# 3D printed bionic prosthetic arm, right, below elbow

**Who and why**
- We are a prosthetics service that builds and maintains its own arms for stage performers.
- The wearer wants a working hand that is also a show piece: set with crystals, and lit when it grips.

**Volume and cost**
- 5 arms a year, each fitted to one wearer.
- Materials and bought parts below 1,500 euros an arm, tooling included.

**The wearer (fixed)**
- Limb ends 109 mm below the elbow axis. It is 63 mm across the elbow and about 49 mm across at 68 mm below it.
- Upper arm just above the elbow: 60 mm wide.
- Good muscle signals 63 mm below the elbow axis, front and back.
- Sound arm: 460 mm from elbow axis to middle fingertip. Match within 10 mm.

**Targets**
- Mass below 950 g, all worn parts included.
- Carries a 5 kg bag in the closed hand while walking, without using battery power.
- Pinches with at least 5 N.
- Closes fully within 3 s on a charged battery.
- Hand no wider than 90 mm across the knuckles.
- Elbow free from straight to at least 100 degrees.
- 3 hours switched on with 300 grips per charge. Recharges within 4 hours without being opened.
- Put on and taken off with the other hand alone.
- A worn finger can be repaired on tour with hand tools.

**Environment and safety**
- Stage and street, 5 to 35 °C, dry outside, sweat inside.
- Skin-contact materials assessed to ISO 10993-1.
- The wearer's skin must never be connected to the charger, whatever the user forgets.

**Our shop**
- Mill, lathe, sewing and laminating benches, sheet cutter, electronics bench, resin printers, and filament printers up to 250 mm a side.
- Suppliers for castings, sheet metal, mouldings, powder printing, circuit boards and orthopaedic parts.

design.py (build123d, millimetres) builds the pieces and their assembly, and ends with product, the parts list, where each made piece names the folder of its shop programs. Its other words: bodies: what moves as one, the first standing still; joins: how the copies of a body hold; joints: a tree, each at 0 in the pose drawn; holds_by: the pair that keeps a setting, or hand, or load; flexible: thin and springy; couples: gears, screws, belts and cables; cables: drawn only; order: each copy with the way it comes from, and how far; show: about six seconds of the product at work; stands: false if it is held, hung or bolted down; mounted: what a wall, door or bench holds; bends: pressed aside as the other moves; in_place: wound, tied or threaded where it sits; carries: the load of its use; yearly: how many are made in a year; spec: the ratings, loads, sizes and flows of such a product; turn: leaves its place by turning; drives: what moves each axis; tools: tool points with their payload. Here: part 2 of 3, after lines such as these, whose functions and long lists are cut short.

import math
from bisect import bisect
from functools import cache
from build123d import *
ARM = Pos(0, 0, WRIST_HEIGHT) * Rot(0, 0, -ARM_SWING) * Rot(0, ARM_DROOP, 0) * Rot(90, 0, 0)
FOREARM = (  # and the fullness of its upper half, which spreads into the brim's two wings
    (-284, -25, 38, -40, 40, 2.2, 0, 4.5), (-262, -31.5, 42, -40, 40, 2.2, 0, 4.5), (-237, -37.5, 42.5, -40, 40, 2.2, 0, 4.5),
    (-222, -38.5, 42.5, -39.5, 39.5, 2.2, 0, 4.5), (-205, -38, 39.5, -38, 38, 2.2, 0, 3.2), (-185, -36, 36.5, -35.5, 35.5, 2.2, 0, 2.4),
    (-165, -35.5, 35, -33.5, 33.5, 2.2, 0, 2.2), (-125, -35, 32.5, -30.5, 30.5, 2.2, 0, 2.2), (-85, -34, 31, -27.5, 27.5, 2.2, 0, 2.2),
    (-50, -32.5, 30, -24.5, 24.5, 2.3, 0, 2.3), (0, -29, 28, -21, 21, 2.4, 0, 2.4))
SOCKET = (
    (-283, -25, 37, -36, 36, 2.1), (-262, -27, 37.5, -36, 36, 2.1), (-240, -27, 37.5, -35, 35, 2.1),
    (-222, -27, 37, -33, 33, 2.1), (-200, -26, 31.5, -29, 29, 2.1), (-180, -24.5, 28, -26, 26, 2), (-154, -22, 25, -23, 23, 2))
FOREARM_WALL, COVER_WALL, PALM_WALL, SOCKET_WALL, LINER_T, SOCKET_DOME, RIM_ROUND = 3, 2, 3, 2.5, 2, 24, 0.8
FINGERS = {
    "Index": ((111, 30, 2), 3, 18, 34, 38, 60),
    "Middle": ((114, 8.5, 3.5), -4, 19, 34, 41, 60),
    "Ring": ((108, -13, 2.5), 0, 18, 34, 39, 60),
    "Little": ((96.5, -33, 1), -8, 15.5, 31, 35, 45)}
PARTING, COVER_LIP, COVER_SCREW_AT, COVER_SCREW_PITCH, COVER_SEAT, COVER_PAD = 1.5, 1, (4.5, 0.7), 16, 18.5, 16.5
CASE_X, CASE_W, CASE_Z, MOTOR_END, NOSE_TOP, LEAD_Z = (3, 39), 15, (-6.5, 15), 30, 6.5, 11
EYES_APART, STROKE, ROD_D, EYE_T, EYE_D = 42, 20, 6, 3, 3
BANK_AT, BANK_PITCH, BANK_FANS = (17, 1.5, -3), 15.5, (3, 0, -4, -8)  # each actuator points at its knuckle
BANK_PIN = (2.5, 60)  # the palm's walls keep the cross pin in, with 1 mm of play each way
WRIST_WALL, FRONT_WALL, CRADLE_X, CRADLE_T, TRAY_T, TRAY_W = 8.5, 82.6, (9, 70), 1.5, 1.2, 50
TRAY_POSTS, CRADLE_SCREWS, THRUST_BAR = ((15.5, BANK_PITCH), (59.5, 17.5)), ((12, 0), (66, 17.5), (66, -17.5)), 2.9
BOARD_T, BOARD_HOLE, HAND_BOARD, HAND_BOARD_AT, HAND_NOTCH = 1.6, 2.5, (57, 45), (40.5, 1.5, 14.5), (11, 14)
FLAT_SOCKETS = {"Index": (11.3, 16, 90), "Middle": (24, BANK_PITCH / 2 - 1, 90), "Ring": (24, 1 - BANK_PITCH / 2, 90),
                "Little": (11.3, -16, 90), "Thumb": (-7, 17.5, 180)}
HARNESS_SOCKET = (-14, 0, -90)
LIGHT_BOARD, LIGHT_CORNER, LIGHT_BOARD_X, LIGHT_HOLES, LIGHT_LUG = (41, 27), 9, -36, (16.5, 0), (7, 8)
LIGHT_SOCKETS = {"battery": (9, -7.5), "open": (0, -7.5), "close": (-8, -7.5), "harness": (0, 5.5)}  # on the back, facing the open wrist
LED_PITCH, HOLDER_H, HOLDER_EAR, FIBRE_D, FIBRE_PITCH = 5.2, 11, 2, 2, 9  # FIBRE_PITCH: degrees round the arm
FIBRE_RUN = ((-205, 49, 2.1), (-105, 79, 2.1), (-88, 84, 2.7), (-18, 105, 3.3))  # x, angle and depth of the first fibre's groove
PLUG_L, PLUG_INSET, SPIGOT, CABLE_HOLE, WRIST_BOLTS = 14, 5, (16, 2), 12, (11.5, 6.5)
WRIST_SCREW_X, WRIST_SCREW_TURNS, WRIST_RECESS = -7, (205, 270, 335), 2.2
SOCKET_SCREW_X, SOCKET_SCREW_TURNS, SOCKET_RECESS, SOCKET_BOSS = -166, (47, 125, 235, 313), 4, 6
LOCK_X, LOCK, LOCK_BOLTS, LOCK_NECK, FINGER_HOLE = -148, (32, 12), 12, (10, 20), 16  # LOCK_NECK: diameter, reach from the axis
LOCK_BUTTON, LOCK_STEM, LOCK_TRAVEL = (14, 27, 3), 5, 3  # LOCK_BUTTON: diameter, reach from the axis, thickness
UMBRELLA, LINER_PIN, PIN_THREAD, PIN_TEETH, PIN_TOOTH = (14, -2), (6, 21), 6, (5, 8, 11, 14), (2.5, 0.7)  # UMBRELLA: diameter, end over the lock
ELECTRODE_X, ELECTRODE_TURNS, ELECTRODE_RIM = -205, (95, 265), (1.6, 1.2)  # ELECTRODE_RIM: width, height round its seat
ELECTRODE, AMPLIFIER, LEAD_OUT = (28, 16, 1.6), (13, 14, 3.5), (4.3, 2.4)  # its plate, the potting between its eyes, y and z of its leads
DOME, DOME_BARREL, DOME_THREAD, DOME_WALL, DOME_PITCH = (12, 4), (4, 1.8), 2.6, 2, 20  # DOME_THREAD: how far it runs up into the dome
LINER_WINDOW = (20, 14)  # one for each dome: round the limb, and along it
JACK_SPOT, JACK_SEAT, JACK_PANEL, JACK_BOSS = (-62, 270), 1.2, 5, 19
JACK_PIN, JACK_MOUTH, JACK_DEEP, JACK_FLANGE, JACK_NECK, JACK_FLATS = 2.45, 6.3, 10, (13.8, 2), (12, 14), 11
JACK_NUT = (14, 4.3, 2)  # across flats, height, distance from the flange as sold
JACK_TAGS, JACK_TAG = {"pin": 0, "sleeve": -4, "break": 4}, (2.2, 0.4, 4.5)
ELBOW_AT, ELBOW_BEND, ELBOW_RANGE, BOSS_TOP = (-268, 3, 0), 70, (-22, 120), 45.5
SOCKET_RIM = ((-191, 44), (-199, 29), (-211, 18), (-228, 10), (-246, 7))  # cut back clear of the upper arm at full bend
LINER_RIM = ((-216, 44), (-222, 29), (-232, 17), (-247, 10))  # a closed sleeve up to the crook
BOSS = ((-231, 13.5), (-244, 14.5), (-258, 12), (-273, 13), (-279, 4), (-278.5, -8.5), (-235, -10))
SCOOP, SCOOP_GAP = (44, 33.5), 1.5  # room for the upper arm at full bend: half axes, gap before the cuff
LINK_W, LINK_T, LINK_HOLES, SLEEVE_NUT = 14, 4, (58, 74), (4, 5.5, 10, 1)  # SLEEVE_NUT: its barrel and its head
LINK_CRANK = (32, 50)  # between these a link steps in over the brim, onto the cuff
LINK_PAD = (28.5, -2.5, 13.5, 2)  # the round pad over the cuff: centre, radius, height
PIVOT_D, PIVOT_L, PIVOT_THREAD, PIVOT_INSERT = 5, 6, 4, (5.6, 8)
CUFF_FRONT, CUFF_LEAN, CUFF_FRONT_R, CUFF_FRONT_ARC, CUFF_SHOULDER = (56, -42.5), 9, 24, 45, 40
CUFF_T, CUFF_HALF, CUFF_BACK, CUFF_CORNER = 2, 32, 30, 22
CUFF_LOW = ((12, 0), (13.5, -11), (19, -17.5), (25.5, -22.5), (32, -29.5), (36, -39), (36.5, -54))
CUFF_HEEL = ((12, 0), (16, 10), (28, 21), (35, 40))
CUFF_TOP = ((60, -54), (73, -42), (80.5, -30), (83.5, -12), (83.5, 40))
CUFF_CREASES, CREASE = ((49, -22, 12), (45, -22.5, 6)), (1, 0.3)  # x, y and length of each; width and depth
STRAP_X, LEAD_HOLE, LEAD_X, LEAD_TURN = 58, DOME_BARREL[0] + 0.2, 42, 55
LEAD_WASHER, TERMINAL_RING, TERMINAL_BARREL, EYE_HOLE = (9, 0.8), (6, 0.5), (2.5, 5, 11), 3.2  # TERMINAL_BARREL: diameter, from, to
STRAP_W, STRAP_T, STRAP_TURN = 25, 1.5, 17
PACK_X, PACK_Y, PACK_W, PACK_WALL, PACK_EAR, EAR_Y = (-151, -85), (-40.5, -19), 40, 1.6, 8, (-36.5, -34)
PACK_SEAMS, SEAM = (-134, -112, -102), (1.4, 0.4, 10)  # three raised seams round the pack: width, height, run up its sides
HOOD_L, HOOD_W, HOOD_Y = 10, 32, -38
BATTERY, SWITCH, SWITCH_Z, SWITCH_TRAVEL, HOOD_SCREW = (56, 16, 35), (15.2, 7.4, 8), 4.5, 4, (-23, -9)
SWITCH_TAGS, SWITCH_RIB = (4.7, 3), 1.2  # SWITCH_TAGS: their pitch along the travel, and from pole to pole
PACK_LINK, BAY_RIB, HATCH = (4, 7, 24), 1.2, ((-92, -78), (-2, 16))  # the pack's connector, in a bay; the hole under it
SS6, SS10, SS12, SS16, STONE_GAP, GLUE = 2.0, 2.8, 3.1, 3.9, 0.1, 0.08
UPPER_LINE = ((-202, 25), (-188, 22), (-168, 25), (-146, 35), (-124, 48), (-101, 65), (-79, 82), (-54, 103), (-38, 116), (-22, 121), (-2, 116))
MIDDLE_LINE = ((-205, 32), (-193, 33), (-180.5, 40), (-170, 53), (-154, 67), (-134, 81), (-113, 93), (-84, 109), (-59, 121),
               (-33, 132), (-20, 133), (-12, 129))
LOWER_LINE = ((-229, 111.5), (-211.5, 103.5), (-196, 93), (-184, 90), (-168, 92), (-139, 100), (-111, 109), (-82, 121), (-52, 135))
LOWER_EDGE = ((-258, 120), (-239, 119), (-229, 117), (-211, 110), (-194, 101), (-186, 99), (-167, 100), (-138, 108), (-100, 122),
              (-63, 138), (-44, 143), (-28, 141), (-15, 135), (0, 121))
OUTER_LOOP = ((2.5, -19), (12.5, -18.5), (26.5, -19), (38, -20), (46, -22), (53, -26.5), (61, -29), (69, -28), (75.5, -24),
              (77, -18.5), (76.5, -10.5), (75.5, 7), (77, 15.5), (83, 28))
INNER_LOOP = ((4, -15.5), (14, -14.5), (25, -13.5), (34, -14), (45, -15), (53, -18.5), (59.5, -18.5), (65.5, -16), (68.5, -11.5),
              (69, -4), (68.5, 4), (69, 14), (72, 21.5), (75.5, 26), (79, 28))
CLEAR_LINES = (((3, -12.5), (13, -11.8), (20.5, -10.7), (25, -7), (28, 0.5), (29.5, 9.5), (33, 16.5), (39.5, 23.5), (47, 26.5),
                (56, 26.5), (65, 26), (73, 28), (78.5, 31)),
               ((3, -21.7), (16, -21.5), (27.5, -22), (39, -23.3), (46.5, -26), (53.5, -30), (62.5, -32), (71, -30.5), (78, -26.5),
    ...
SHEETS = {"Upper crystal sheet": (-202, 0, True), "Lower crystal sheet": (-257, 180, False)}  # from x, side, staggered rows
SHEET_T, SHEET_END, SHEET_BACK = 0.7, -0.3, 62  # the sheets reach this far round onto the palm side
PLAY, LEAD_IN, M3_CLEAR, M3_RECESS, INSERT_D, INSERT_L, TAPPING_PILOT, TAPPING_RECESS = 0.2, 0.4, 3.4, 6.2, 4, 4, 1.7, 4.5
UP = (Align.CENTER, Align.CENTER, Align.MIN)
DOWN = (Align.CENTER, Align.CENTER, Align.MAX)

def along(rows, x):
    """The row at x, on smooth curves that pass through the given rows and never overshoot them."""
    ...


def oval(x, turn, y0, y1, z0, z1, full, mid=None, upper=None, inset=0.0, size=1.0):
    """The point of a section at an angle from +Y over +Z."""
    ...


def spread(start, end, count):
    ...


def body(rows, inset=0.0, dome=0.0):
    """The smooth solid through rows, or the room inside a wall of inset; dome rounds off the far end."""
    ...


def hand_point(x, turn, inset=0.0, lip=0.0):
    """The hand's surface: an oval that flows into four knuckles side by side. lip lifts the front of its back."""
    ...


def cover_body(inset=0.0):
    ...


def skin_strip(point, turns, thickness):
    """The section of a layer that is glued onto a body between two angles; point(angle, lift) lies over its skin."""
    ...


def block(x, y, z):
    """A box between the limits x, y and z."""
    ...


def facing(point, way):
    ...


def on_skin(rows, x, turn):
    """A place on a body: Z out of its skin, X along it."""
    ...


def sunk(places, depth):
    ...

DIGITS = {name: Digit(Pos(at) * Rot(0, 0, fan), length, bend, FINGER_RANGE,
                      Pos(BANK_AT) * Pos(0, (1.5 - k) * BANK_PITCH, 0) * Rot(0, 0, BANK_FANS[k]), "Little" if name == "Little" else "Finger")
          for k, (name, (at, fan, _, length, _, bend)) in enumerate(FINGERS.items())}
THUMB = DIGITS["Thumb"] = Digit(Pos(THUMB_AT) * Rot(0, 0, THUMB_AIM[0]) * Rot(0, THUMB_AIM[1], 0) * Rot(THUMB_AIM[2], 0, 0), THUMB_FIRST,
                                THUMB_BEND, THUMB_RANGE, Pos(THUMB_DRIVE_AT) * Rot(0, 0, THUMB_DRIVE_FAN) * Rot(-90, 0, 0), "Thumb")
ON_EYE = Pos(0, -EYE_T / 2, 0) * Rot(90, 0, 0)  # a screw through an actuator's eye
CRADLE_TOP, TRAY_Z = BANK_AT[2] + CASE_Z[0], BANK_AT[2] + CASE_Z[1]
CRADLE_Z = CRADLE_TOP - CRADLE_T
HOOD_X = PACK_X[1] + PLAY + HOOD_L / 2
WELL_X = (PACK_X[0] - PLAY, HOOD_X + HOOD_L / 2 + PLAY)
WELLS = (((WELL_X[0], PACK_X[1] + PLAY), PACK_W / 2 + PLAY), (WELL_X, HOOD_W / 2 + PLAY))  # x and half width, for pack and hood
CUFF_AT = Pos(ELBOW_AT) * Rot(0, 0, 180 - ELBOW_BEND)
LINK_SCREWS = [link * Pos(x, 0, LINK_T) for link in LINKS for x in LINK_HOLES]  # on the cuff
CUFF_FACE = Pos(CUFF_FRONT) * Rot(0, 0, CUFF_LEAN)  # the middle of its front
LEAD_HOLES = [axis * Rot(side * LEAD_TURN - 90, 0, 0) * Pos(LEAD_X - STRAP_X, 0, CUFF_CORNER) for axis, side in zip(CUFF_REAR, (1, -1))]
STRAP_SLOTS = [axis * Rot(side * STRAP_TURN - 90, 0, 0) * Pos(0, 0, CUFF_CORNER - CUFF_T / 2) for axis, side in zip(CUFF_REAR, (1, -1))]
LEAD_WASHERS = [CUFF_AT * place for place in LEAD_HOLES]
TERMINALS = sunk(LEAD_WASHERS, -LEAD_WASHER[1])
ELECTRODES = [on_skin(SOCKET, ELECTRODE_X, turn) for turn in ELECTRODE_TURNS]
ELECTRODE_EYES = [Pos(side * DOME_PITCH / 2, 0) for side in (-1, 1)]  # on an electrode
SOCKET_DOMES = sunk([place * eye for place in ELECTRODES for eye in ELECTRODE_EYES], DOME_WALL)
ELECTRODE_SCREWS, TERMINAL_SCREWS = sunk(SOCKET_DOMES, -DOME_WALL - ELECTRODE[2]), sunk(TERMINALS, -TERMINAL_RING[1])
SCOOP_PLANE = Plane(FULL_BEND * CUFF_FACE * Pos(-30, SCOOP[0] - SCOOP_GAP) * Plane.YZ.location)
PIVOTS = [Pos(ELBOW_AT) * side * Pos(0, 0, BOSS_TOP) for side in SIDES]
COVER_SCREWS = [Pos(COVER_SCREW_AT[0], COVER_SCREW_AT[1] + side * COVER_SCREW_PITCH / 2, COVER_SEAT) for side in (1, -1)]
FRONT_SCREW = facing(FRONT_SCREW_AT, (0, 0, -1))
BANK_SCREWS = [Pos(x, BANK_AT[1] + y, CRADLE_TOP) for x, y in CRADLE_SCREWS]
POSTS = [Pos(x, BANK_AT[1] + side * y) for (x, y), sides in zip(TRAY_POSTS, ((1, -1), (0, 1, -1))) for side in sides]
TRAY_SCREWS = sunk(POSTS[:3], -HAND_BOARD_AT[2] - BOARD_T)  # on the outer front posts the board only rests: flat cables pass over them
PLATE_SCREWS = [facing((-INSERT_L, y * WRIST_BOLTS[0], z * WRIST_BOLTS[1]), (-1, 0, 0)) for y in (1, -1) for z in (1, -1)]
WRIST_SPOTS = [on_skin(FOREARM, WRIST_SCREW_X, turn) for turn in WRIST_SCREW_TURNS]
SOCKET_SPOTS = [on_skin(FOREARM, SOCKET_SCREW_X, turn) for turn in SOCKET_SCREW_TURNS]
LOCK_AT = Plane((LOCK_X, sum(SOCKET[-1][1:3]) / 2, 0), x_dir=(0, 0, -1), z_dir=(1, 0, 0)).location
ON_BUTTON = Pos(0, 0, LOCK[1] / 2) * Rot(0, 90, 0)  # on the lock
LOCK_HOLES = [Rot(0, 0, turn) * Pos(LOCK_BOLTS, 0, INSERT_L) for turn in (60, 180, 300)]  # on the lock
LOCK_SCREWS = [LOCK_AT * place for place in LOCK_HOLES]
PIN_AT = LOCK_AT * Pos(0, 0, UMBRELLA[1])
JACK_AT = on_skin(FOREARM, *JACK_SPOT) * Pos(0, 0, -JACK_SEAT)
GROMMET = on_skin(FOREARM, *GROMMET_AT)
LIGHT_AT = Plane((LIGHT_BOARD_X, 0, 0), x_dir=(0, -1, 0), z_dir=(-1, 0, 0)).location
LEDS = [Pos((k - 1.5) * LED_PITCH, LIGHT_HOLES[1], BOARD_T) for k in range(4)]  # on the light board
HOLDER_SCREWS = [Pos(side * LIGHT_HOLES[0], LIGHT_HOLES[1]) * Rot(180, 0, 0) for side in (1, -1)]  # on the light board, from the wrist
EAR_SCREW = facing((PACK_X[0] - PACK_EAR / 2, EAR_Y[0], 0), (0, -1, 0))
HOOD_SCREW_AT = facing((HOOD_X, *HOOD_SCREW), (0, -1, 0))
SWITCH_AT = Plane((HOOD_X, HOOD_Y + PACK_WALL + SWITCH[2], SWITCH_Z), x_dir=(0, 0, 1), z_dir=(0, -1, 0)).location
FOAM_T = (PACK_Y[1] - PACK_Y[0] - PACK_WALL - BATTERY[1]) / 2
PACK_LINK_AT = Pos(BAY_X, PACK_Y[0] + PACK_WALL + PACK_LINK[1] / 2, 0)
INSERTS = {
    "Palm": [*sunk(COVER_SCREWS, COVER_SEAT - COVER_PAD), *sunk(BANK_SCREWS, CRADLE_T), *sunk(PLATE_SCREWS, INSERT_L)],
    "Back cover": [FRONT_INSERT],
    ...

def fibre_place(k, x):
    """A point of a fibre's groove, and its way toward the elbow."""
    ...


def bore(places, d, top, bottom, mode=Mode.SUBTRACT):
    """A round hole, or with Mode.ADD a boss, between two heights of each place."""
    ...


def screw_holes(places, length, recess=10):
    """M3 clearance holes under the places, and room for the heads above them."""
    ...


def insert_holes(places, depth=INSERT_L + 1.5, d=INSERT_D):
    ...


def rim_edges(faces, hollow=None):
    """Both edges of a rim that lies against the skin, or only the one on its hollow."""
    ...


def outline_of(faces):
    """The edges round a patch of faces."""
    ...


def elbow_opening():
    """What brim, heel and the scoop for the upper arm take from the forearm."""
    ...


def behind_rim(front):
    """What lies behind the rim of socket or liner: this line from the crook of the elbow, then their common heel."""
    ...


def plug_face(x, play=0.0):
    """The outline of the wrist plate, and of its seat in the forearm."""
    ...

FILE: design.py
def make_cradle():
    """Carries the four finger actuators in a fan: pockets round their noses take the pull, a loose cross pin holds their tails down"""
    x, y, z = BANK_AT
    half, drives = CASE_W / 2 + PLAY, [DIGITS[name].drive for name in FINGERS]
    flank = ((7, half - 9), (14, half + 1.3), (30, half + 1.3), (31, half - 2), (44, half - 4))  # along the outer actuators
    sides = [[(CRADLE_X[0], y + way * 20), *((drive * Pos(u, way * v, -z)).position for u, v in flank), (CRADLE_X[1], y + way * 22)]
             for drive, way in ((drives[-1], -1), (drives[0], 1))]
    with BuildPart() as pocket:
        for height, flare in ((0, 0), (THRUST_BAR - 0.3, 0), (THRUST_BAR + 0.1, 0.4)):
            with BuildSketch(Plane.XY.offset(CASE_Z[0] + height)):
                with Locations((CASE_X[0], 0)):
                    Rectangle(CASE_X[1] - CASE_X[0] + flare, 2 * (half + flare), align=(Align.MIN, Align.CENTER))
        loft(ruled=True)
        add(block((CASE_X[0] - PLAY, 2 * CASE_X[0]), (-half, half), (CASE_Z[0], 5)))
        add(block((-6, CASE_X[0]), (-EYE_T / 2 - PLAY, EYE_T / 2 + PLAY), (CASE_Z[0], 5)))
    with BuildPart() as cradle:
        with BuildSketch(Plane.XY.offset(CRADLE_Z)) as floor:
            Polygon(*sides[0], *sides[1][::-1], align=None)
            fillet(floor.vertices(), 1)
        extrude(amount=CRADLE_T + THRUST_BAR)
        add([block(span, (-50, 50), (CRADLE_TOP, 0)) for span in ((0, x + 21), (x + CASE_X[1] + 5, 80))], mode=Mode.SUBTRACT)
        with Locations(*[(x - 0.85, y + k * BANK_PITCH, CRADLE_TOP) for k in (-1, 0, 1)]):  # blocks between the rear eyes
            Box(7.3, BANK_PITCH - EYE_T - 2 * PLAY, z + 3.5 - CRADLE_TOP, align=UP)
        add([drive * pocket.part for drive in drives], mode=Mode.SUBTRACT)
        bore(POSTS, 5.4, TRAY_Z, CRADLE_TOP, Mode.ADD)
        bore([Pos(BANK_AT) * Rot(90, 0, 0)], BANK_PIN[0] + 2 * PLAY, BANK_PIN[1] / 2, -BANK_PIN[1] / 2)
        insert_holes(sunk(POSTS[:3], -TRAY_Z), 7, TAPPING_PILOT + PLAY)  # wider, so that the slim posts don't split
        screw_holes(BANK_SCREWS, CRADLE_T, 12)
    return cradle.part


def make_board_tray():
    """Holds the actuators down and the board clear of them"""
    (rear, _), (front, _) = TRAY_POSTS
    with BuildPart() as tray:
        with BuildSketch(Plane.XY.offset(TRAY_Z)):
            with Locations(((rear + front) / 2, BANK_AT[1])):
                RectangleRounded(front - rear + 7, TRAY_W, 5)
            with Locations((rear, BANK_AT[1])):
                RectangleRounded(15, HAND_NOTCH[1], 2, mode=Mode.SUBTRACT)
            with Locations(*[(HAND_BOARD_AT[0], BANK_AT[1] + k * BANK_PITCH) for k in (-1, 0, 1)]):
                SlotOverall(24, 6, mode=Mode.SUBTRACT)
        extrude(amount=TRAY_T)
        bore(POSTS, 5.4, HAND_BOARD_AT[2], TRAY_Z, Mode.ADD)
        bore(TRAY_SCREWS, BOARD_HOLE, 0, -5)
    return tray.part


HAND_BOARD_HOLES = [(place.position.X - HAND_BOARD_AT[0], place.position.Y - HAND_BOARD_AT[1]) for place in TRAY_SCREWS]
LIGHT_BOARD_HOLES = [(place.position.X, place.position.Y) for place in HOLDER_SCREWS]


def make_hand_board():
    """Controller, five motor bridges, thermistor, 5 V regulator, and a USB service port with its TVS array, reached with the cover off"""
    with BuildPart() as board:
        with BuildSketch():
            RectangleRounded(*HAND_BOARD, 3)
            with Locations((-HAND_BOARD[0] / 2, 0)):
                RectangleRounded(2 * HAND_NOTCH[0], HAND_NOTCH[1], 1, mode=Mode.SUBTRACT)
            with Locations(*HAND_BOARD_HOLES):
                Circle(BOARD_HOLE / 2, mode=Mode.SUBTRACT)
        extrude(amount=BOARD_T)
    return board.part


# ---------------------------------------------------------------- forearm

def make_wrist_plate():
    """Screwed to the palm, plugged into the forearm"""
    with BuildPart() as plate:
        add(Solid.make_loft([plug_face(x, play).outer_wire() for x, play in ((0, PLAY), (1 - PLUG_L, PLAY), (-PLUG_L, 1))], ruled=True))
        wrist = [facing((0, 0, 0), (1, 0, 0))]
        bore(wrist, SPIGOT[0], SPIGOT[1], 0, Mode.ADD)
        chamfer(plate.edges().group_by(Axis.X)[-1], LEAD_IN)
        bore(wrist, CABLE_HOLE, SPIGOT[1], -PLUG_L)
        screw_holes(PLATE_SCREWS, INSERT_L, PLUG_L - INSERT_L)
        insert_holes(INSERTS["Wrist plate"])
    return plate.part


def make_light_board():
    """Resettable fuse, four blue LEDs with their transistor, and the sockets of battery, electrodes and harness"""
    with BuildPart() as board:
        with BuildSketch():
            RectangleRounded(*LIGHT_BOARD, LIGHT_CORNER)
            with Locations(*LIGHT_BOARD_HOLES):
                Circle(BOARD_HOLE / 2, mode=Mode.SUBTRACT)
        extrude(amount=BOARD_T)
    return board.part


def make_fibre_holder():
    """Holds the end of a fibre against each LED"""
    with BuildPart() as holder:
        with BuildSketch(Plane.XY.offset(BOARD_T)):
            with Locations((0, LIGHT_HOLES[1])):
                SlotCenterToCenter(2 * LIGHT_HOLES[0], 6.4)
        extrude(amount=HOLDER_EAR)
        with BuildSketch(Plane.XY.offset(BOARD_T)):
            with Locations((0, LIGHT_HOLES[1])):
                SlotCenterToCenter(3 * LED_PITCH + 1, 6.4)
        extrude(amount=HOLDER_H)
        bore(LEDS, 4.2, 1.2, 0)
        bore(LEDS, 3.3, 5.4, 0)
        with Locations(*sunk(LEDS, -5.4)):
            Cone(3.3 / 2, FIBRE_D / 2, 0.8, align=UP, mode=Mode.SUBTRACT)
        bore(LEDS, FIBRE_D + PLAY, HOLDER_H, 0)
        bore(HOLDER_SCREWS, BOARD_HOLE, 0, -BOARD_T - HOLDER_EAR)
    return holder.part


@cache
def forearm_room():
    """The forearm's hollow, less wrist collar, battery well, screw bosses and the light board's lugs"""
    with BuildPart() as room:
        add(body(FOREARM, FOREARM_WALL))
        split(bisect_by=Plane.YZ.offset(-PLUG_L - 1), keep=Keep.BOTTOM)
        add(block((WELL_X[0] - 2, WELL_X[1] + 2), (-50, PACK_Y[1] + 2), (-PACK_W / 2 - 2.2, PACK_W / 2 + 2.2)), mode=Mode.SUBTRACT)
        bore(INSERTS["Forearm"], 2 * INSERT_D + 4, 5, -INSERT_L - 3)
        bore(SOCKET_SPOTS, M3_RECESS + 4, 0, -SOCKET_BOSS)
        bore([JACK_AT], JACK_BOSS, 0, -JACK_PANEL)
        with BuildSketch(Plane(LIGHT_AT).offset(BOARD_T + HOLDER_EAR)):
            with Locations(*[(side * (LIGHT_HOLES[0] + 8), LIGHT_HOLES[1]) for side in (1, -1)]):
                SlotCenterToCenter(16, LIGHT_LUG[0])
        extrude(amount=LIGHT_LUG[1], mode=Mode.SUBTRACT)
    return room.part


def fibre_groove(k):
    """A groove inside the forearm's bare panel. Open at the wrist, where the fibre is laid in and pushed along, it deepens
    until its lips hold the fibre under 0.9 of white nylon, which the light shines through"""
    with BuildPart() as groove:
        for x in spread(FIBRE_RUN[0][0], FIBRE_RUN[-1][0], 16):
            point, heading = fibre_place(k, x)
            with BuildSketch(Plane(point, x_dir=heading.cross(Vector(0, 1, 0)), z_dir=heading)):
                Circle(FIBRE_D / 2 + PLAY)
        loft()
    return groove.part

def make_forearm():
    with BuildPart() as boss:
        for z, flare in ((BOSS_TOP, 0), (BOSS_TOP - 12, 4)):
            with BuildSketch(Plane.XY.offset(z)) as outline:
                Polygon(*BOSS, align=None)
                if flare:
                    offset(amount=flare, kind=Kind.INTERSECTION)
                fillet(outline.vertices(), 1.5 + flare)
        loft(ruled=True)
        fillet(boss.edges().group_by(Axis.Z)[-1], 1.2)
    with BuildPart() as forearm:
        add(body(FOREARM))
        add([boss.part, boss.part.mirror(Plane.XY)])
        add(forearm_room(), mode=Mode.SUBTRACT)
        add(elbow_opening(), mode=Mode.SUBTRACT)
        fillet(rim_edges(forearm.faces().filter_by(GeomType.EXTRUSION), body(FOREARM, FOREARM_WALL)), RIM_ROUND)
        seat = [plug_face(x, play).outer_wire() for x, play in ((0.5, -1), (-0.5, 0), (-PLUG_L - 2, 0))]
        add(Solid.make_loft(seat, ruled=True), mode=Mode.SUBTRACT)
        add([block(x, (-50, PACK_Y[1]), (-half, half)) for x, half in WELLS], mode=Mode.SUBTRACT)
        add(block((PACK_X[0] - PACK_EAR - PLAY, PACK_X[0]), (-50, EAR_Y[1]), (-PACK_EAR / 2 - PLAY, PACK_EAR / 2 + PLAY)), mode=Mode.SUBTRACT)
        add(block(HATCH[0], (PACK_Y[1], PACK_Y[1] + 3), HATCH[1]), mode=Mode.SUBTRACT)  # passes the supply loom with its plug
        with Locations(SWITCH_AT * Pos(0, (SWITCH_RIB - SWITCH[1]) / 2, 0)):  # the rib that backs the switch
            Box(SWITCH[0] - 1, SWITCH_RIB, PACK_Y[1] - SWITCH_AT.position.Y, align=DOWN)
        screw_holes(sunk(SOCKET_SPOTS, SOCKET_RECESS) + sunk(WRIST_SPOTS, WRIST_RECESS), 4, 6)
        add([fibre_groove(k) for k in range(len(LEDS))], mode=Mode.SUBTRACT)
        insert_holes(sunk([LIGHT_AT * place for place in HOLDER_SCREWS], BOARD_T + HOLDER_EAR), LIGHT_LUG[1] + 1, TAPPING_PILOT)
        bore([LOCK_AT * ON_BUTTON], FINGER_HOLE, 40, LOCK_NECK[1])
        bore([JACK_AT], JACK_FLANGE[0] + 4 * PLAY, 3, 0)
        for depth, play in ((0, PLAY + LEAD_IN), (LEAD_IN, PLAY), (JACK_PANEL + 1, PLAY)):  # two flats keep the charging socket from turning
            with BuildSketch(Plane(JACK_AT).offset(-depth)):
                Circle(JACK_NECK[0] / 2 + play)
                Rectangle(2 * JACK_NECK[0], JACK_FLATS + 2 * play, mode=Mode.INTERSECT)
        loft(ruled=True, mode=Mode.SUBTRACT)
        bore([GROMMET], 6, 2, -FOREARM_WALL - 1)
        insert_holes(PIVOTS, PIVOT_INSERT[1] + 2, PIVOT_INSERT[0])
        insert_holes(INSERTS["Forearm"])
    return forearm.part


def make_socket():
    """The cup for the wearer's limb, on four posts, with the seats of both electrodes in its wall and that of the liner's lock on its end."""
    with BuildPart() as socket:
        add(body(SOCKET, 0, SOCKET_DOME))
        bore(sunk(SOCKET_SPOTS, SOCKET_BOSS), 2 * INSERT_D + 1, 0, -14, Mode.ADD)
        bore([LOCK_AT], LOCK[0] + 1, 0, -16, Mode.ADD)
        with BuildSketch(*map(Plane, sunk(ELECTRODES, DOME_WALL))):
            SlotOverall(*(size + 2 * (PLAY + ELECTRODE_RIM[0]) for size in ELECTRODE[:2]))
        extrude(amount=DOME_WALL + ELECTRODE_RIM[1])
        add(body(SOCKET, SOCKET_WALL, SOCKET_DOME), mode=Mode.SUBTRACT)
        add(behind_rim(SOCKET_RIM), mode=Mode.SUBTRACT)
        fillet(rim_edges(socket.faces().filter_by(GeomType.EXTRUSION)), RIM_ROUND)
        insert_holes(INSERTS["Socket"], INSERT_L + 1)
        insert_holes([LOCK_AT], 16, UMBRELLA[0] + 2 * PLAY)
        for seat in map(Plane, ELECTRODES):
            for height, play in ((0, PLAY), (ELECTRODE_RIM[1] - LEAD_IN, PLAY), (ELECTRODE_RIM[1], PLAY + LEAD_IN)):
                with BuildSketch(seat.offset(height)):
                    SlotOverall(*(size + 2 * play for size in ELECTRODE[:2]))
            loft(ruled=True, mode=Mode.SUBTRACT)
        bore(SOCKET_DOMES, DOME[0] + 3 * PLAY, 0, -DOME[1])
        bore(SOCKET_DOMES, DOME_BARREL[0] + 2 * PLAY, DOME_WALL, 0)
    return socket.part


def make_liner():
    """A roll-on locking liner, as worn: a silicone sleeve, a size under the limb, that grips 62 of it and folds with the skin
    in the crook. A fabric matrix leads the pull into the threaded umbrella on its end. Four windows, punched at the fitting,
    bare the skin for the electrodes' domes; the bridge between each pair keeps sweat from shorting them"""
    with BuildPart() as liner:
        add(body(SOCKET, SOCKET_WALL, SOCKET_DOME))
        bore([PIN_AT], UMBRELLA[0], 0, -12, Mode.ADD)
        chamfer(liner.edges().filter_by(GeomType.CIRCLE).sort_by(Axis.X)[-1], 1.5)
        add(body(SOCKET, SOCKET_WALL + LINER_T, SOCKET_DOME), mode=Mode.SUBTRACT)
        add(behind_rim(LINER_RIM), mode=Mode.SUBTRACT)
        bore([PIN_AT], LINER_PIN[0], 0, -PIN_THREAD - 0.8)
        with BuildSketch(*map(Plane, SOCKET_DOMES)):
            SlotOverall(*LINER_WINDOW, rotation=90)
        extrude(amount=2 * DOME[1], both=True, mode=Mode.SUBTRACT)
    return liner.part


def make_pack_case():
    with BuildPart() as seam:
        add(block((-SEAM[0] / 2, SEAM[0] / 2), (PACK_Y[0], PACK_Y[0] + SEAM[2]), (-PACK_W / 2 - SEAM[1], PACK_W / 2 + SEAM[1])))
        chamfer(seam.edges().filter_by(Axis.X).group_by(Axis.Y)[0], 1)
    with BuildPart() as case:
        add(block(PACK_X, PACK_Y, (-PACK_W / 2, PACK_W / 2)))
        fillet(case.edges().filter_by(Axis.Y), 2)
        chamfer(case.edges().group_by(Axis.Y)[0], 1)
        add([Pos(x, 0, 0) * seam.part for x in PACK_SEAMS])
        add(block((PACK_X[0] + PACK_WALL, PACK_X[1] - PACK_WALL), (PACK_Y[0] + PACK_WALL, 0),
                  (-BATTERY[2] / 2 - PLAY, BATTERY[2] / 2 + PLAY)), mode=Mode.SUBTRACT)
        add(block((PACK_X[0] - PACK_EAR / 2, PACK_X[0]), EAR_Y, (-PACK_EAR / 2, PACK_EAR / 2)))
        bore([EAR_SCREW], PACK_EAR, 0, EAR_Y[0] - EAR_Y[1], Mode.ADD)
        bore([EAR_SCREW], M3_CLEAR, 0, -5)
        add(block((PACK_X[1], PACK_X[1] + 2), (PACK_Y[1] - 2, PACK_Y[1]), (-14, -3)))  # tongue under the hood
        with BuildSketch(Plane(PACK_LINK_AT * Pos(-(PACK_LINK[0] + PLAY) / 2, PACK_LINK[1] / 2))):  # its barb holds the connector
            Polygon((-BAY_RIB, -PACK_LINK[1]), (0, -PACK_LINK[1]), (0, 0), (0.5, 0.5), (0, 2), (-BAY_RIB, 2), align=None)
        extrude(amount=PACK_LINK[2] / 4, both=True)
    return case.part


def make_switch_hood():
    x = HOOD_X - HOOD_L / 2
    with BuildPart() as hood:
        add(block((x, x + HOOD_L), (HOOD_Y, PACK_Y[1]), (-HOOD_W / 2, HOOD_W / 2)))
        fillet(hood.edges().filter_by(Axis.Y).group_by(Axis.X)[-1], 4)
        fillet(hood.edges().group_by(Axis.Y)[0].sort_by(Axis.X)[1:], 2.5)
        with Locations(SWITCH_AT * Pos(0, 0, SWITCH[2])):
            Box(SWITCH[0] + 2 * PLAY, SWITCH[1] + 2 * PLAY, 20, align=DOWN, mode=Mode.SUBTRACT)
            Box(5 + SWITCH_TRAVEL, 4, 5, mode=Mode.SUBTRACT)
        add(block((x, x + 2), (PACK_Y[1] - 2, PACK_Y[1]), (-14 - PLAY, -3 + PLAY)), mode=Mode.SUBTRACT)
        screw_holes([HOOD_SCREW_AT], 5, 20)
    return hood.part


# ---------------------------------------------------------------- cuff

@cache
def cuff_front():
    """The section of the cuff's front and sides, square to the leaning front."""
    arc = math.radians(CUFF_FRONT_ARC)
    apex = CUFF_FRONT_R * (1 - 1 / math.cos(arc))
    shoulder = apex + CUFF_HALF * math.tan(arc)
    with BuildSketch() as front:
        Polygon((apex, 0), (shoulder, -CUFF_HALF), (100, -CUFF_HALF), (100, CUFF_HALF), (shoulder, CUFF_HALF), align=None)
        fillet(front.vertices().group_by(Axis.X)[1], CUFF_SHOULDER)
        fillet(front.vertices().group_by(Axis.X)[0], CUFF_FRONT_R)
    return front.sketch


@cache
def cuff_skin():
    """The cuff's outer face, between its rims."""
    with BuildPart() as arm:
        with BuildSketch(Plane(CUFF_FACE * Plane.YZ.location)):
            add(cuff_front())
        extrude(amount=70, both=True)
        split(bisect_by=Plane.ZX.offset(CUFF_BACK), keep=Keep.BOTTOM)
        fillet(arm.edges().filter_by(Axis.X), CUFF_CORNER)
        with BuildSketch():
            with BuildLine():
                Spline(*CUFF_HEEL[:0:-1], *CUFF_LOW)
                Spline(*CUFF_TOP)
                Line(CUFF_LOW[-1], CUFF_TOP[0])
                Line(CUFF_HEEL[-1], CUFF_TOP[-1])
            make_face()
        extrude(amount=60, both=True, mode=Mode.INTERSECT)
    return Shell(arm.faces().filter_by(GeomType.EXTRUSION, reverse=True).sort_by(Axis.Y)[:-1])


def make_cuff():
    """A soft wrap, open at the back, where the strap draws it in above the elbow's bony points, so that it can't slide down over them."""
    with BuildPart() as creases:
        with BuildSketch():
            for x, y, length in CUFF_CREASES:
                with Locations((x, y)):
                    SlotOverall(length, CREASE[0], rotation=90)
        extrude(amount=CUFF_HALF)
        add(Pos(0, 0, -CREASE[1]) * Solid.thicken(cuff_skin(), CUFF_T), mode=Mode.INTERSECT)
    with BuildPart() as cuff:
        add(Solid.thicken(cuff_skin(), -CUFF_T))
        add(creases.part, mode=Mode.SUBTRACT)
        bore(LINK_SCREWS, SLEEVE_NUT[0] + PLAY, 0, -LINK_T - 2 * CUFF_T)
        bore(LEAD_HOLES, LEAD_HOLE, CUFF_T, -2 * CUFF_T)
        with BuildSketch(*[Plane(place) for place in STRAP_SLOTS]):
            SlotCenterToCenter(STRAP_W, 2 * STRAP_T)
        extrude(amount=CUFF_T, both=True, mode=Mode.SUBTRACT)
    return cuff.part


def side_link(side):
    """Hangs the forearm on the cuff, on the outer (1) or inner (-1) side. Its pad presses the cuff in above the elbow, and the brim
    passes between pad and leg."""
    (x, y, radius, height), rise, ends = LINK_PAD, BOSS_TOP + PLAY - CUFF_HALF, (-LINK_W, LINK_HOLES[1] + LINK_W)
    under = ((ends[0], rise), (LINK_CRANK[0], rise), (LINK_CRANK[1], 0), (ends[1], 0))
    with BuildPart() as link:
        with BuildSketch(Plane.XZ) as side_view:
            Polygon(*under, *[(u + LINK_T / 2, v + LINK_T) for u, v in under[::-1]], align=None)
            fillet([corner for corner in side_view.vertices() if 0 < corner.X < LINK_HOLES[0] and corner.Y > 0], 2 * LINK_T)
        extrude(amount=LINK_W, both=True)
        with BuildSketch():
            with Locations((LINK_HOLES[1] / 2, 0)):
                SlotCenterToCenter(LINK_HOLES[1], LINK_W)
        extrude(amount=rise + LINK_T, mode=Mode.INTERSECT)
        fillet(outline_of(link.faces().filter_by(lambda face: face.normal_at().Z > 0.5)), RIM_ROUND)
        bore([Pos(0, 0, rise)], LINK_W - 3, PIVOT_L - 2 * PLAY, 0, Mode.ADD)
        bore([Pos(0, 0, rise)], PIVOT_D + 0.3, PIVOT_L, 0)
        chamfer(link.edges().group_by(Axis.Z)[-1], LEAD_IN)
        with Locations((x, side * y)):
            Cone(radius, radius - 1.5, height, align=UP)
        add(block((x, LINK_HOLES[0]), (-LINK_W / 2, LINK_W / 2), (0, height)))
        bore([Pos(hole, 0, 0) for hole in LINK_HOLES], SLEEVE_NUT[0] + PLAY, LINK_T, 0)
    return link.part


def make_cuff_link():
    return side_link(1)


def make_inner_link():
    return side_link(-1)


# ---------------------------------------------------------------- bought parts

def make_screw(length, cap=False):
    """M3 socket screws: ISO 7380 button head, or ISO 4762 cap head."""
    with BuildPart() as screw:
        with BuildSketch(Plane.XZ):
            with BuildLine():
                if cap:
                    Polyline((1.5, 0), (2.75, 0), (2.75, 2.7), (2.45, 3), (0, 3), (0, -length))
                else:
                    Polyline((1.5, 0), (2.85, 0), (2.85, 0.25))
                    RadiusArc((2.85, 0.25), (1.25, 1.65), -3.2)
                    Polyline((1.25, 1.65), (0, 1.65), (0, -length))
                Polyline((0, -length), (1.15, -length), (1.5, 0.35 - length), (1.5, 0))
            make_face()
        revolve(axis=Axis.Z)
        with BuildSketch(Plane.XY.offset(1.35 if cap else 0.6)):
            RegularPolygon(1.25 if cap else 1, 6, major_radius=False)
        extrude(amount=2, mode=Mode.SUBTRACT)
    return screw.part


def make_tapping_screw():
    """Pan-head screw for plastics, 2.2 x 9.5."""
    with BuildPart() as screw:
        with BuildSketch(Plane.XZ):
            Polygon((0, -9.5), (0.2, -9.5), (1.1, -7.75), (1.1, 0), (2.1, 0), (2.1, 1.05), (1.4, 1.8), (0, 1.8), align=None)
        revolve(axis=Axis.Z)
        with Locations(Pos(0, 0, 0.85), Pos(0, 0, 0.85) * Rot(0, 0, 90)):
            Box(2.2, 0.5, 1, align=UP, mode=Mode.SUBTRACT)
    return screw.part


def make_shoulder_screw():
    """ISO 7379 pattern."""
    r, length = PIVOT_THREAD / 2, PIVOT_INSERT[1]
    with BuildPart() as screw:
        with BuildSketch(Plane.XZ):
            Polygon((0, -length), (r - 0.4, -length), (r, 0.4 - length), (r, -2), (1.5, -2), (1.5, 0), (PIVOT_D / 2, 0),
                    (PIVOT_D / 2, PIVOT_L), (4.5, PIVOT_L), (4.5, PIVOT_L + 3.5), (4, PIVOT_L + 4), (0, PIVOT_L + 4), align=None)
        revolve(axis=Axis.Z)
        with BuildSketch(Plane.XY.offset(PIVOT_L + 2)):
            RegularPolygon(1.25, 6, major_radius=False)
        extrude(amount=2, mode=Mode.SUBTRACT)
    return screw.part


def make_insert(d=INSERT_D, length=INSERT_L, thread=3):
    with BuildPart() as insert:
        Cylinder(d / 2, length, align=DOWN)
        Hole(thread / 2)
    return insert.part


def make_sleeve_nut():
    """From under its flat head, which lies inside the cuff."""
    barrel, length, head, height = SLEEVE_NUT
    with BuildPart() as nut:
        Cylinder(head / 2, height, align=DOWN)
        fillet(nut.edges().group_by(Axis.Z)[0], RIM_ROUND)
        Cylinder(barrel / 2, length, align=UP)
        Hole(1.5)
    return nut.part


def make_liner_pin():
    """The ratchet pin that is screwed into the liner's umbrella, M6."""
    r, (pitch, depth) = LINER_PIN[0] / 2, PIN_TOOTH
    teeth = [point for z in PIN_TEETH for point in ((r, z - pitch), (r - depth, z - 1), (r - depth, z), (r, z))]
    with BuildPart() as pin:
        with BuildSketch(Plane.XZ):
            Polygon((0, -PIN_THREAD), (r, -PIN_THREAD), *teeth, (r, LINER_PIN[1] - 3), (r / 2, LINER_PIN[1]), (0, LINER_PIN[1]), align=None)
        revolve(axis=Axis.Z)
    return pin.part


def make_lock_body():
    """Its sprung catch clicks over the pin's teeth and holds until the button is pressed; the catch is drawn in one with it"""
    r, tooth = LINER_PIN[0] / 2, PIN_TEETH[1] + UMBRELLA[1]
    with BuildPart() as lock:
        Cylinder(LOCK[0] / 2, LOCK[1], align=UP)
        chamfer(lock.edges().group_by(Axis.Z)[-1], LEAD_IN)
        bore([Pos()], UMBRELLA[0], 0, UMBRELLA[1] + LEAD_IN, Mode.ADD)
        bore([ON_BUTTON], LOCK_NECK[0], LOCK_NECK[1], 0, Mode.ADD)
        bore([ON_BUTTON], LOCK_STEM + 0.1, LOCK_NECK[1], LOCK_BOLTS - LOCK_TRAVEL)
        Hole(r + 0.05)
        add(block((-r - 1, PIN_TOOTH[1] - r - 0.1), (-r, r), (tooth - 0.9, tooth)))
        screw_holes(LOCK_HOLES, INSERT_L)
    return lock.part


def make_lock_button():
    d, reach, thickness = LOCK_BUTTON
    with BuildPart() as button:
        bore([Pos()], d, reach, reach - thickness, Mode.ADD)
        fillet(button.edges().group_by(Axis.Z)[-1], 1.5)
        bore([Pos()], LOCK_STEM, reach - thickness, LOCK_BOLTS, Mode.ADD)
    return button.part


def make_jack_body():
    with BuildPart() as jack:
        Cylinder(JACK_NECK[0] / 2, JACK_NECK[1], align=DOWN)
        Box(2 * JACK_NECK[0], JACK_FLATS, 2 * JACK_NECK[1], mode=Mode.INTERSECT)
        Cylinder(JACK_FLANGE[0] / 2, JACK_FLANGE[1], align=UP)
        chamfer(jack.edges().group_by(Axis.Z)[-1], 0.5)
        bore([Pos()], JACK_MOUTH, JACK_FLANGE[1], JACK_FLANGE[1] - JACK_DEEP)
    return jack.part


def make_jack_contacts():
    """The centre pin and the three solder tags."""
    with BuildPart() as contacts:
        bore([Pos()], JACK_PIN, JACK_FLANGE[1] - 1, JACK_FLANGE[1] - JACK_DEEP, Mode.ADD)
        fillet(contacts.edges().group_by(Axis.Z)[-1], 0.3 * JACK_PIN)
        with Locations(*[(0, y, -JACK_NECK[1]) for y in JACK_TAGS.values()]):
            Box(*JACK_TAG, align=DOWN)
            with Locations(Pos(0, 0, -0.65 * JACK_TAG[2]) * Rot(90, 0, 0)):
                Cylinder(0.28 * JACK_TAG[0], 2, mode=Mode.SUBTRACT)
    return contacts.part


def make_jack_nut():
    with BuildPart() as nut:
        with BuildSketch(Plane.XY.offset(-JACK_NUT[2])):
            RegularPolygon(JACK_NUT[0] / 2, 6, major_radius=False, rotation=30)
            Circle(JACK_NECK[0] / 2 + 0.02, mode=Mode.SUBTRACT)
        extrude(amount=-JACK_NUT[1])
    return nut.part


def make_cross_pin():
    with BuildPart() as pin:
        Cylinder(BANK_PIN[0] / 2, BANK_PIN[1], align=UP)
        chamfer(pin.edges().filter_by(GeomType.CIRCLE), 0.3)
    return pin.part


def make_actuator_case():
    """Motor, 100:1 spur gears, lead screw and potentiometer in one case."""
    with BuildPart() as case:
        for end, top in ((MOTOR_END, CASE_Z[1]), (CASE_X[1], NOSE_TOP)):
            with BuildSketch(Plane.YZ.offset(CASE_X[0])):
                with Locations((0, (top + CASE_Z[0]) / 2)):
                    RectangleRounded(CASE_W, top - CASE_Z[0], 3)
            extrude(amount=end - CASE_X[0])
        with BuildSketch(Plane.XZ):
            with Locations((CASE_X[0], 0)):
                SlotCenterToCenter(2 * CASE_X[0], ROD_D)
            Circle(EYE_D / 2 + 0.05, mode=Mode.SUBTRACT)
        extrude(amount=EYE_T / 2, both=True)
        with BuildSketch(Plane.YZ.offset(CASE_X[1])):
            RectangleRounded(ROD_D + 0.1, ROD_D + 0.1, 1.5)
        extrude(amount=CASE_X[0] + 4 - CASE_X[1], mode=Mode.SUBTRACT)
    return case.part


def make_actuator_rod():
    """The rod, from its eye; square, so that the lead screw can't turn it."""
    with BuildPart() as rod:
        with BuildSketch(Plane.YZ.offset(CASE_X[1] - EYES_APART)):
            RectangleRounded(ROD_D, ROD_D, 1.5)
        extrude(amount=CASE_X[0] + 4 - CASE_X[1])
        with BuildSketch(Plane.XZ):
            with Locations((-2, 0)):
                SlotCenterToCenter(4, ROD_D - 1)
            Circle(EYE_D / 2 + 0.05, mode=Mode.SUBTRACT)
        extrude(amount=EYE_T / 2, both=True)
    return rod.part


def make_flat_socket():
    """Molex 200528-0050: five ways at 1 mm, the cable enters from -Y."""
    with BuildPart() as socket:
        add(block((-5.1, 5.1), (-4.2, 1.1), (0, 1.9)))
        add(block((-3.1, 3.1), (-4.2, -2), (0.6, 1.2)), mode=Mode.SUBTRACT)
    return socket.part


def make_side_connector():
    """JST SH, eight ways, side entry. Its keyed plug, toward -Y, pulls out but is drawn in one with it"""
    with BuildPart() as connector:
        add(block((-5, 5), (-2.6, 1.7), (0, 2.9)))
        add(block((-4.5, 4.5), (-4.6, -2.6), (0.2, 2.8)))
    return connector.part


def make_top_connector(width, depth, height):
    """A JST socket for top entry. Its keyed plug pulls out but is drawn in one with it"""
    with BuildPart() as connector:
        Box(width, depth, height - 2, align=UP)
        Box(width - 1, depth - 0.4, height, align=UP)
    return connector.part


def make_led():
    with BuildPart() as led:
        Cylinder(1.5, 5.2, align=UP)
        fillet(led.edges().group_by(Axis.Z)[-1], 1.4)
        Cylinder(1.9, 1, align=UP)
    return led.part


def make_battery():
    with BuildPart() as battery:
        Box(*BATTERY)
        fillet(battery.edges().filter_by(Axis.X), 2)
    return battery.part


def make_battery_pad():
    """Foam of 3, as it is squeezed: one on each side, stuck to the battery only, cushions the cells and leaves them room to swell by a tenth."""
    with BuildPart() as pad:
        Box(BATTERY[0] - 6, FOAM_T, BATTERY[2] - 5)
    return pad.part


def make_pack_connector():
    """A keyed wire-to-wire pair. It pulls apart but is drawn in one"""
    with BuildPart() as connector:
        Box(*PACK_LINK)
    return connector.part


def make_cable_tie():
    """Drawn tight round both reference leads; too large to pass the grommet."""
    with BuildPart() as tie:
        with BuildSketch(Plane.YZ):
            SlotOverall(5.2, 3.4)
            with Locations((3.8, 0)):
                Rectangle(3.6, 4)
            SlotOverall(3.3, 1.5, mode=Mode.SUBTRACT)
        extrude(amount=1.25, both=True)
    return tie.part


def make_switch_body():
    with BuildPart() as switch:
        Box(*SWITCH, align=UP)
        with Locations((0, 0, SWITCH[2])):
            Box(4.2 + SWITCH_TRAVEL, 3.2, 2, mode=Mode.SUBTRACT)
        with GridLocations(*SWITCH_TAGS, 3, 2):
            Box(1.2, 0.4, 3.2, align=DOWN)
    return switch.part


def make_switch_lever():
    with BuildPart() as lever:
        with Locations((-SWITCH_TRAVEL / 2, 0, SWITCH[2] - 0.95)):
            Box(4, 3, 4.95, align=UP)
    return lever.part


def make_grommet():
    with BuildPart() as grommet:
        bore([Pos()], 9, 1.5, 0, Mode.ADD)
        bore([Pos()], 6, 0, -FOREARM_WALL - PLAY, Mode.ADD)
        bore([Pos()], 9, -FOREARM_WALL - PLAY, -FOREARM_WALL - 1.2, Mode.ADD)
        Hole(2)
    return grommet.part


def make_electrode():
    """A muscle sensor's amplifier, on the outside of the socket. A screw through each of its two gold-plated eyes
    draws a dome against the inside of the wall, and carries that dome's signal."""
    with BuildPart() as electrode:
        with BuildSketch():
            SlotOverall(*ELECTRODE[:2])
            with Locations(*ELECTRODE_EYES):
                Circle(EYE_HOLE / 2, mode=Mode.SUBTRACT)
        extrude(amount=ELECTRODE[2])
        with BuildSketch():
            RectangleRounded(*AMPLIFIER[:2], 2)
        extrude(amount=AMPLIFIER[2])
        fillet(electrode.edges().group_by(Axis.Z)[-1], 1)
    return electrode.part


def make_electrode_dome():
    """A dry skin contact with a blind M3 thread in its barrel, from the face that lies on the wall."""
    (d, height), (barrel, length) = DOME, DOME_BARREL
    with BuildPart() as dome:
        with BuildSketch(Plane.XZ):
            with BuildLine():
                TangentArc((0, -height), (d / 2, 0), tangent=(1, 0))
                Polyline((d / 2, 0), (barrel / 2, 0), (barrel / 2, length), (0, length), (0, -height))
            make_face()
        revolve(axis=Axis.Z)
        bore([Pos()], 3, length, -DOME_THREAD)
    return dome.part


def make_lead_washer():
    with BuildPart() as washer:
        Cylinder(LEAD_WASHER[0] / 2, LEAD_WASHER[1], align=UP)
        Hole(EYE_HOLE / 2)
    return washer.part


def make_ring_terminal():
    """Crimped on a reference lead's core and on its insulation; the lead leaves toward -X."""
    (ring, thickness), (d, start, end) = TERMINAL_RING, TERMINAL_BARREL
    with BuildPart() as terminal:
        with BuildSketch():
            Circle(ring / 2)
            Rectangle(start, d, align=(Align.MAX, Align.CENTER))
            Circle(EYE_HOLE / 2, mode=Mode.SUBTRACT)
        extrude(amount=thickness)
        barrel = [facing((0, 0, d / 2), (-1, 0, 0))]
        bore(barrel, d, end, start, Mode.ADD)
        bore(barrel, d - 2 * thickness, end, start + thickness)
    return terminal.part


def make_strap():
    """Hook-and-loop tape, stitched on at one of the cuff's slots and doubled back through the other; from the middle of the cuff's back."""
    span, depth = 2 * STRAP_SLOTS[0].position.Z - STRAP_T - LEAD_IN, CUFF_T + 1.2
    with BuildPart() as strap:
        with BuildSketch(Plane.YZ):
            with Locations((-depth / 2, 0)):
                RectangleRounded(depth + 2 * STRAP_T, span + 2 * STRAP_T, STRAP_T)
                Rectangle(depth, span, mode=Mode.SUBTRACT)
            with Locations((1.5 * STRAP_T, 0)):  # the lapped end
                Rectangle(STRAP_T, span - 2)
        extrude(amount=STRAP_W / 2, both=True)
    return strap.part


# ---------------------------------------------------------------- crystals

@cache
def make_stone(d, bedded=False):
    """A flat-back crystal: a table and two tiers of facets. Of one bedded in a sheet, the upper tier stands out."""
    with BuildPart() as stone:
        for size, height in ((1, 0), (0.4, 0.14)) if bedded else ((1, 0), (0.78, 0.14), (0.4, 0.23)):
            with BuildSketch(Plane.XY.offset(height * d)):
                RegularPolygon(size * d / 2, 6 if bedded else 8)
        loft(ruled=True)
    return stone.part.solid()


@cache
def cover_skin():
    return cover_body().faces().sort_by(SortBy.AREA)[-1]


def over_hand(x, y):
    """The point of the cover's back above x, y."""
    low, high = 0, 180
    for _ in range(12):
        turn = (low + high) / 2
        low, high = (turn, high) if hand_point(x, turn).Y > y else (low, turn)
    return hand_point(x, turn, 0, COVER_LIP)


def seat_on_cover(point, d):
    """A stone's place on the cover. Over a hollow it rests on its rim, and glue fills the rest."""
    place = cover_skin().location_at(point)
    rim = [(place * Rot(0, 0, turn) * Pos(d / 2, 0, 0)).position for turn in range(0, 360, 45)]
    sag = max(-Plane(cover_skin().location_at(corner)).to_local_coords(corner).Z for corner in rim)
    return place * Pos(0, 0, max(sag - GLUE / 2, 0))


def sheet_edges(name, x):
    """The angles between which a crystal sheet lies at x."""
    if name == "Upper crystal sheet":
        return -SHEET_BACK, min(along(UPPER_LINE, x + step)[0] for step in (-1.2, 1.2)) - (2.4 if x < -152 else 4.4)
    return along(LOWER_EDGE, x)[0], 180 + SHEET_BACK

@cache
def stone_layout():
    """Each line and field of crystals as (place, diameter). Lines are set first; a stone that finds no room is left out."""
    taken = [(place.position, M3_RECESS) for place in SOCKET_SPOTS + WRIST_SPOTS] + [(GROMMET.position, 11.5), (EAR_SCREW.position, 11.5)]

    def free(point, d):
        return all(abs(point.X - other.X) > 8 or (point - other).length >= (d + size) / 2 + STONE_GAP / 2 for other, size in taken)

    def on_forearm(x, turn):
        return on_skin(FOREARM, x, turn)

    def on_cover(x, y):
        return Pos(over_hand(x, y))

    def set_stones(spots, surface):
        stones = []
        for spot, d in spots:
            place = surface(spot.X, spot.Y)
            if free(place.position, d):
                taken.insert(0, (place.position, d))
                stones.append((seat_on_cover(place.position, d) if surface is on_cover else place, d))
        return stones

    def line(points, surface, sizes):
        """sizes: the stones' diameter from each share of the line's length on."""
        path = Edge.make_spline([Vector(point) for point in points])
        shares = spread(0, 1, round(path.length * 5))
        return set_stones([(spot, sizes[max(s for s in sizes if s <= share)]) for spot, share in zip(path.positions(shares), shares)], surface)

    def field(name, way):
        """Rings of stones from the sheet's side line of the forearm round to one of its edges."""
        start, side, staggered = SHEETS[name]
        stones, pitch, first, last = [], SS10 + STONE_GAP, start + SS10 / 2, SHEET_END - SS10 / 2
        for ring, x in enumerate(spread(first, last, round((last - first) / pitch / (0.9 if staggered else 1)))):
            row, turn, edge = along(FOREARM, x), side, sheet_edges(name, x)[way > 0]
            step = pitch * (0.5 + way * staggered * (0.25 - 0.5 * (ring % 2)))
            while True:
                turn += 4 * way * step / (oval(x, turn + 4 * way, *row) - oval(x, turn, *row)).length
                if way * (edge - turn) < 2.2:
                    break
                point, step = oval(x, turn, *row), pitch
                in_well = point.Y < 0 and any(x0 - SS10 / 2 < x < x1 + SS10 / 2 and abs(point.Z) < half + SEAM[1] + SS10 / 2
                                              for (x0, x1), half in WELLS)
                u, v, _ = SCOOP_PLANE.to_local_coords(point)
                in_scoop = side == 0 and math.hypot(u / (SCOOP[0] + SS10 / 2), v / (SCOOP[1] + SS10 / 2)) < 1
                if not in_well and not in_scoop and free(point, SS10):
                    stones.append((on_forearm(x, turn), SS10))
        return stones

    return {
        "Upper red line": line(UPPER_LINE, on_forearm, {0: SS6, 0.27: SS12, 0.76: SS16}),
        "Middle red line": line(MIDDLE_LINE, on_forearm, {0: SS6, 0.19: SS12, 0.65: SS16, 0.9: SS12}),
        "Lower red line": line(LOWER_LINE, on_forearm, {0: SS12, 0.7: SS6}),
        "Red hand loop": line(OUTER_LOOP, on_cover, {0: SS12, 0.32: SS16}) + line(INNER_LOOP, on_cover, {0: SS12}),
        "Clear hand edging": [stone for points in CLEAR_LINES for stone in line(points, on_cover, {0: SS6})],
        **{name: field(name, 1) + field(name, -1) for name in SHEETS}}


def make_stones(name):
    """One line of loose crystals, each on its film of glue; it is listed and fitted as one piece"""
    return Compound([place * Pos(0, 0, GLUE) * make_stone(d) for place, d in stone_layout()[name]])


def make_crystal_sheet(name):
    """A field of clear crystals, clear of screws and pack."""
    def strip(x):
        return skin_strip(lambda turn, lift: oval(x, turn, *along(FOREARM, x), inset=-lift), sheet_edges(name, x), SHEET_T)

    with BuildPart() as backing:
        add(Solid.make_loft([strip(x) for x in spread(SHEETS[name][0], SHEET_END, 64)]))
        bore(SOCKET_SPOTS + WRIST_SPOTS, M3_RECESS + PLAY, 3, -3)
        bore([GROMMET, EAR_SCREW], 11.5, 6, -6)
        add([*(block(x, (-50, 0), (-half - SEAM[1], half + SEAM[1])) for x, half in WELLS), elbow_opening()], mode=Mode.SUBTRACT)
    return Compound([*backing.part.solids(), *(place * Pos(0, 0, SHEET_T) * make_stone(d, True) for place, d in stone_layout()[name])])


# ---------------------------------------------------------------- copies, cables and order

def spot(place, *point):
    """A point of a place, in the product's frame."""
    return [round(v, 3) for v in (ARM * place * Pos(*point or (0, 0, 0))).position]


def way(place, *direction):
    """A direction of a place, in the product's frame; its Z if none is given."""
    moved = ARM * place
    return [round(v, 6) for v in ((moved * Pos(*direction or (0, 0, 1))).position - moved.position).normalized()]


def copies(piece, *numbers):
    return [f"{piece}-{n}" for n in numbers]


ORIGIN = Pos()
HAND_BOARD_PLACE = Pos(HAND_BOARD_AT)
FLAT_PLACES = {name: HAND_BOARD_PLACE * Pos(x, y, BOARD_T) * Rot(0, 0, turn) for name, (x, y, turn) in FLAT_SOCKETS.items()}
HARNESS_PLACE = HAND_BOARD_PLACE * Pos(*HARNESS_SOCKET[:2], BOARD_T) * Rot(0, 0, HARNESS_SOCKET[2])
LIGHT_PLACES = {name: LIGHT_AT * Pos(at) * Rot(180, 0, 0) for name, at in LIGHT_SOCKETS.items()}
INSERT_PLACES = [place for places in INSERTS.values() for place in places]
CUFF_SCREWS = [CUFF_AT * place for place in LINK_SCREWS]
SHORT_SCREWS = [*(digit.clamp for digit in DIGITS.values()), *BANK_SCREWS, *sunk(SOCKET_SPOTS, SOCKET_RECESS), EAR_SCREW, *CUFF_SCREWS]
LONG_SCREWS = [*PLATE_SCREWS, *sunk(WRIST_SPOTS, WRIST_RECESS), HOOD_SCREW_AT, *LOCK_SCREWS]
TAPPING_SCREWS = [*(place for digit in DIGITS.values() for place in digit.screws), THUMB.drive * ON_EYE, *TRAY_SCREWS,
                  *(LIGHT_AT * place for place in HOLDER_SCREWS)]
FASTENERS = {"Insert": INSERT_PLACES, "Short screw": SHORT_SCREWS, "Long screw": LONG_SCREWS, "Tapping screw": TAPPING_SCREWS,
             "Cover screw": COVER_SCREWS, "Front screw": [FRONT_SCREW], "Elbow screw": PIVOTS, "Elbow insert": PIVOTS,
             "Dome screw": ELECTRODE_SCREWS + TERMINAL_SCREWS, "Lead washer": LEAD_WASHERS, "Ring terminal": TERMINALS}
LIGHT_PLUGS = [*copies("Signal connector", 1, 2), "Supply connector-1", "Harness connector-1"]
JOINTS = ("knuckle", "outer joint")
SEGMENTS = dict(zip(DIGITS, ("Finger segment-1", "Middle segment-1", "Finger segment-2", "Little segment-1", "Thumb segment-1")))
HINGES = dict(zip(DIGITS, (copies("Finger flexure", 1, 2), copies("Finger flexure", 3, 4), copies("Finger flexure", 5, 6),
                           copies("Little flexure", 1, 2), copies("Thumb flexure", 1, 2))))


def flexure_places(kind):
    return [place for digit in DIGITS.values() if digit.flexure == kind for place in (digit.knuckle, digit.middle)]


def placed(places, piece):
    return [ARM * place * piece for place in places]


def put(names, place=ORIGIN, direction=(0, 0, 1), travel=30):
    return {"put": [names] if isinstance(names, str) else names, "from": way(place, *direction), "travel": travel}


def fasten(piece, places):
    """A step for each fastener at these places, along its own axis."""
    return [put(f"{piece}-{n}", place, travel=22) for n, place in enumerate(FASTENERS[piece], 1)
            if any((place.position - other.position).length < 0.01 for other in places)]


def group(name, first, *steps):
    return {"group": name, "steps": [{"put": [first] if isinstance(first, str) else first}, *steps]}


def digit_joints(name, digit):
    parent, bodies = "forearm", (f"{name} segment", f"{name} tip")
    joints = [{"name": f"{name} rod", "type": "slide", "on": parent, "moves": f"{name} rod", "at": spot(digit.rod),
               "axis": way(digit.drive, -1, 0, 0), "range": [-digit.drawn_in, digit.travel - digit.drawn_in]}]
    for joint, place, moves, flexure in zip(JOINTS, (digit.knuckle, digit.middle), bodies, HINGES[name]):
        joints.append({"name": f"{name} {joint}", "type": "hinge", "on": parent, "moves": moves, "at": spot(place), "axis": way(place, 0, 1, 0),
                       "range": [-digit.bend, digit.reach - digit.bend], "flexes": flexure})
        parent = moves
    return joints


def digit_steps(name, digit):
    """The two segments are joined aside, then slid onto the knuckle's flexure."""
    first, second = HINGES[name]
    screw = [fasten("Tapping screw", [place])[0] for place in digit.screws]
    return [put(first, digit.knuckle, (1, 0, 0), 16), screw[0],
            group(name, f"{name} tip-1", *fasten("Insert", [digit.clamp]), *fasten("Short screw", [digit.clamp]),
                  put(second, digit.tip, (-1, 0, 0), 16), screw[3], put(SEGMENTS[name], digit.middle, (-1, 0, 0), 16), screw[2]),
            put(f"@{name}", digit.segment, (1, 0, 0), 40), screw[1]]


def electrode_steps(k):
    """The amplifier is laid in its seat; each dome comes in through the brim, is held in its hole and screwed to it."""
    steps = [put(f"Electrode-{k + 1}", ELECTRODES[k])]
    for n in (2 * k, 2 * k + 1):
        path = [[20 * v for v in way(SOCKET_DOMES[n], 0, 0, -1)], [100 * v for v in way(ORIGIN, -1, 0, 0)]]
        steps += [{"put": [f"Electrode dome-{n + 1}"], "path": path}, *fasten("Dome screw", [ELECTRODE_SCREWS[n]])]
    return steps
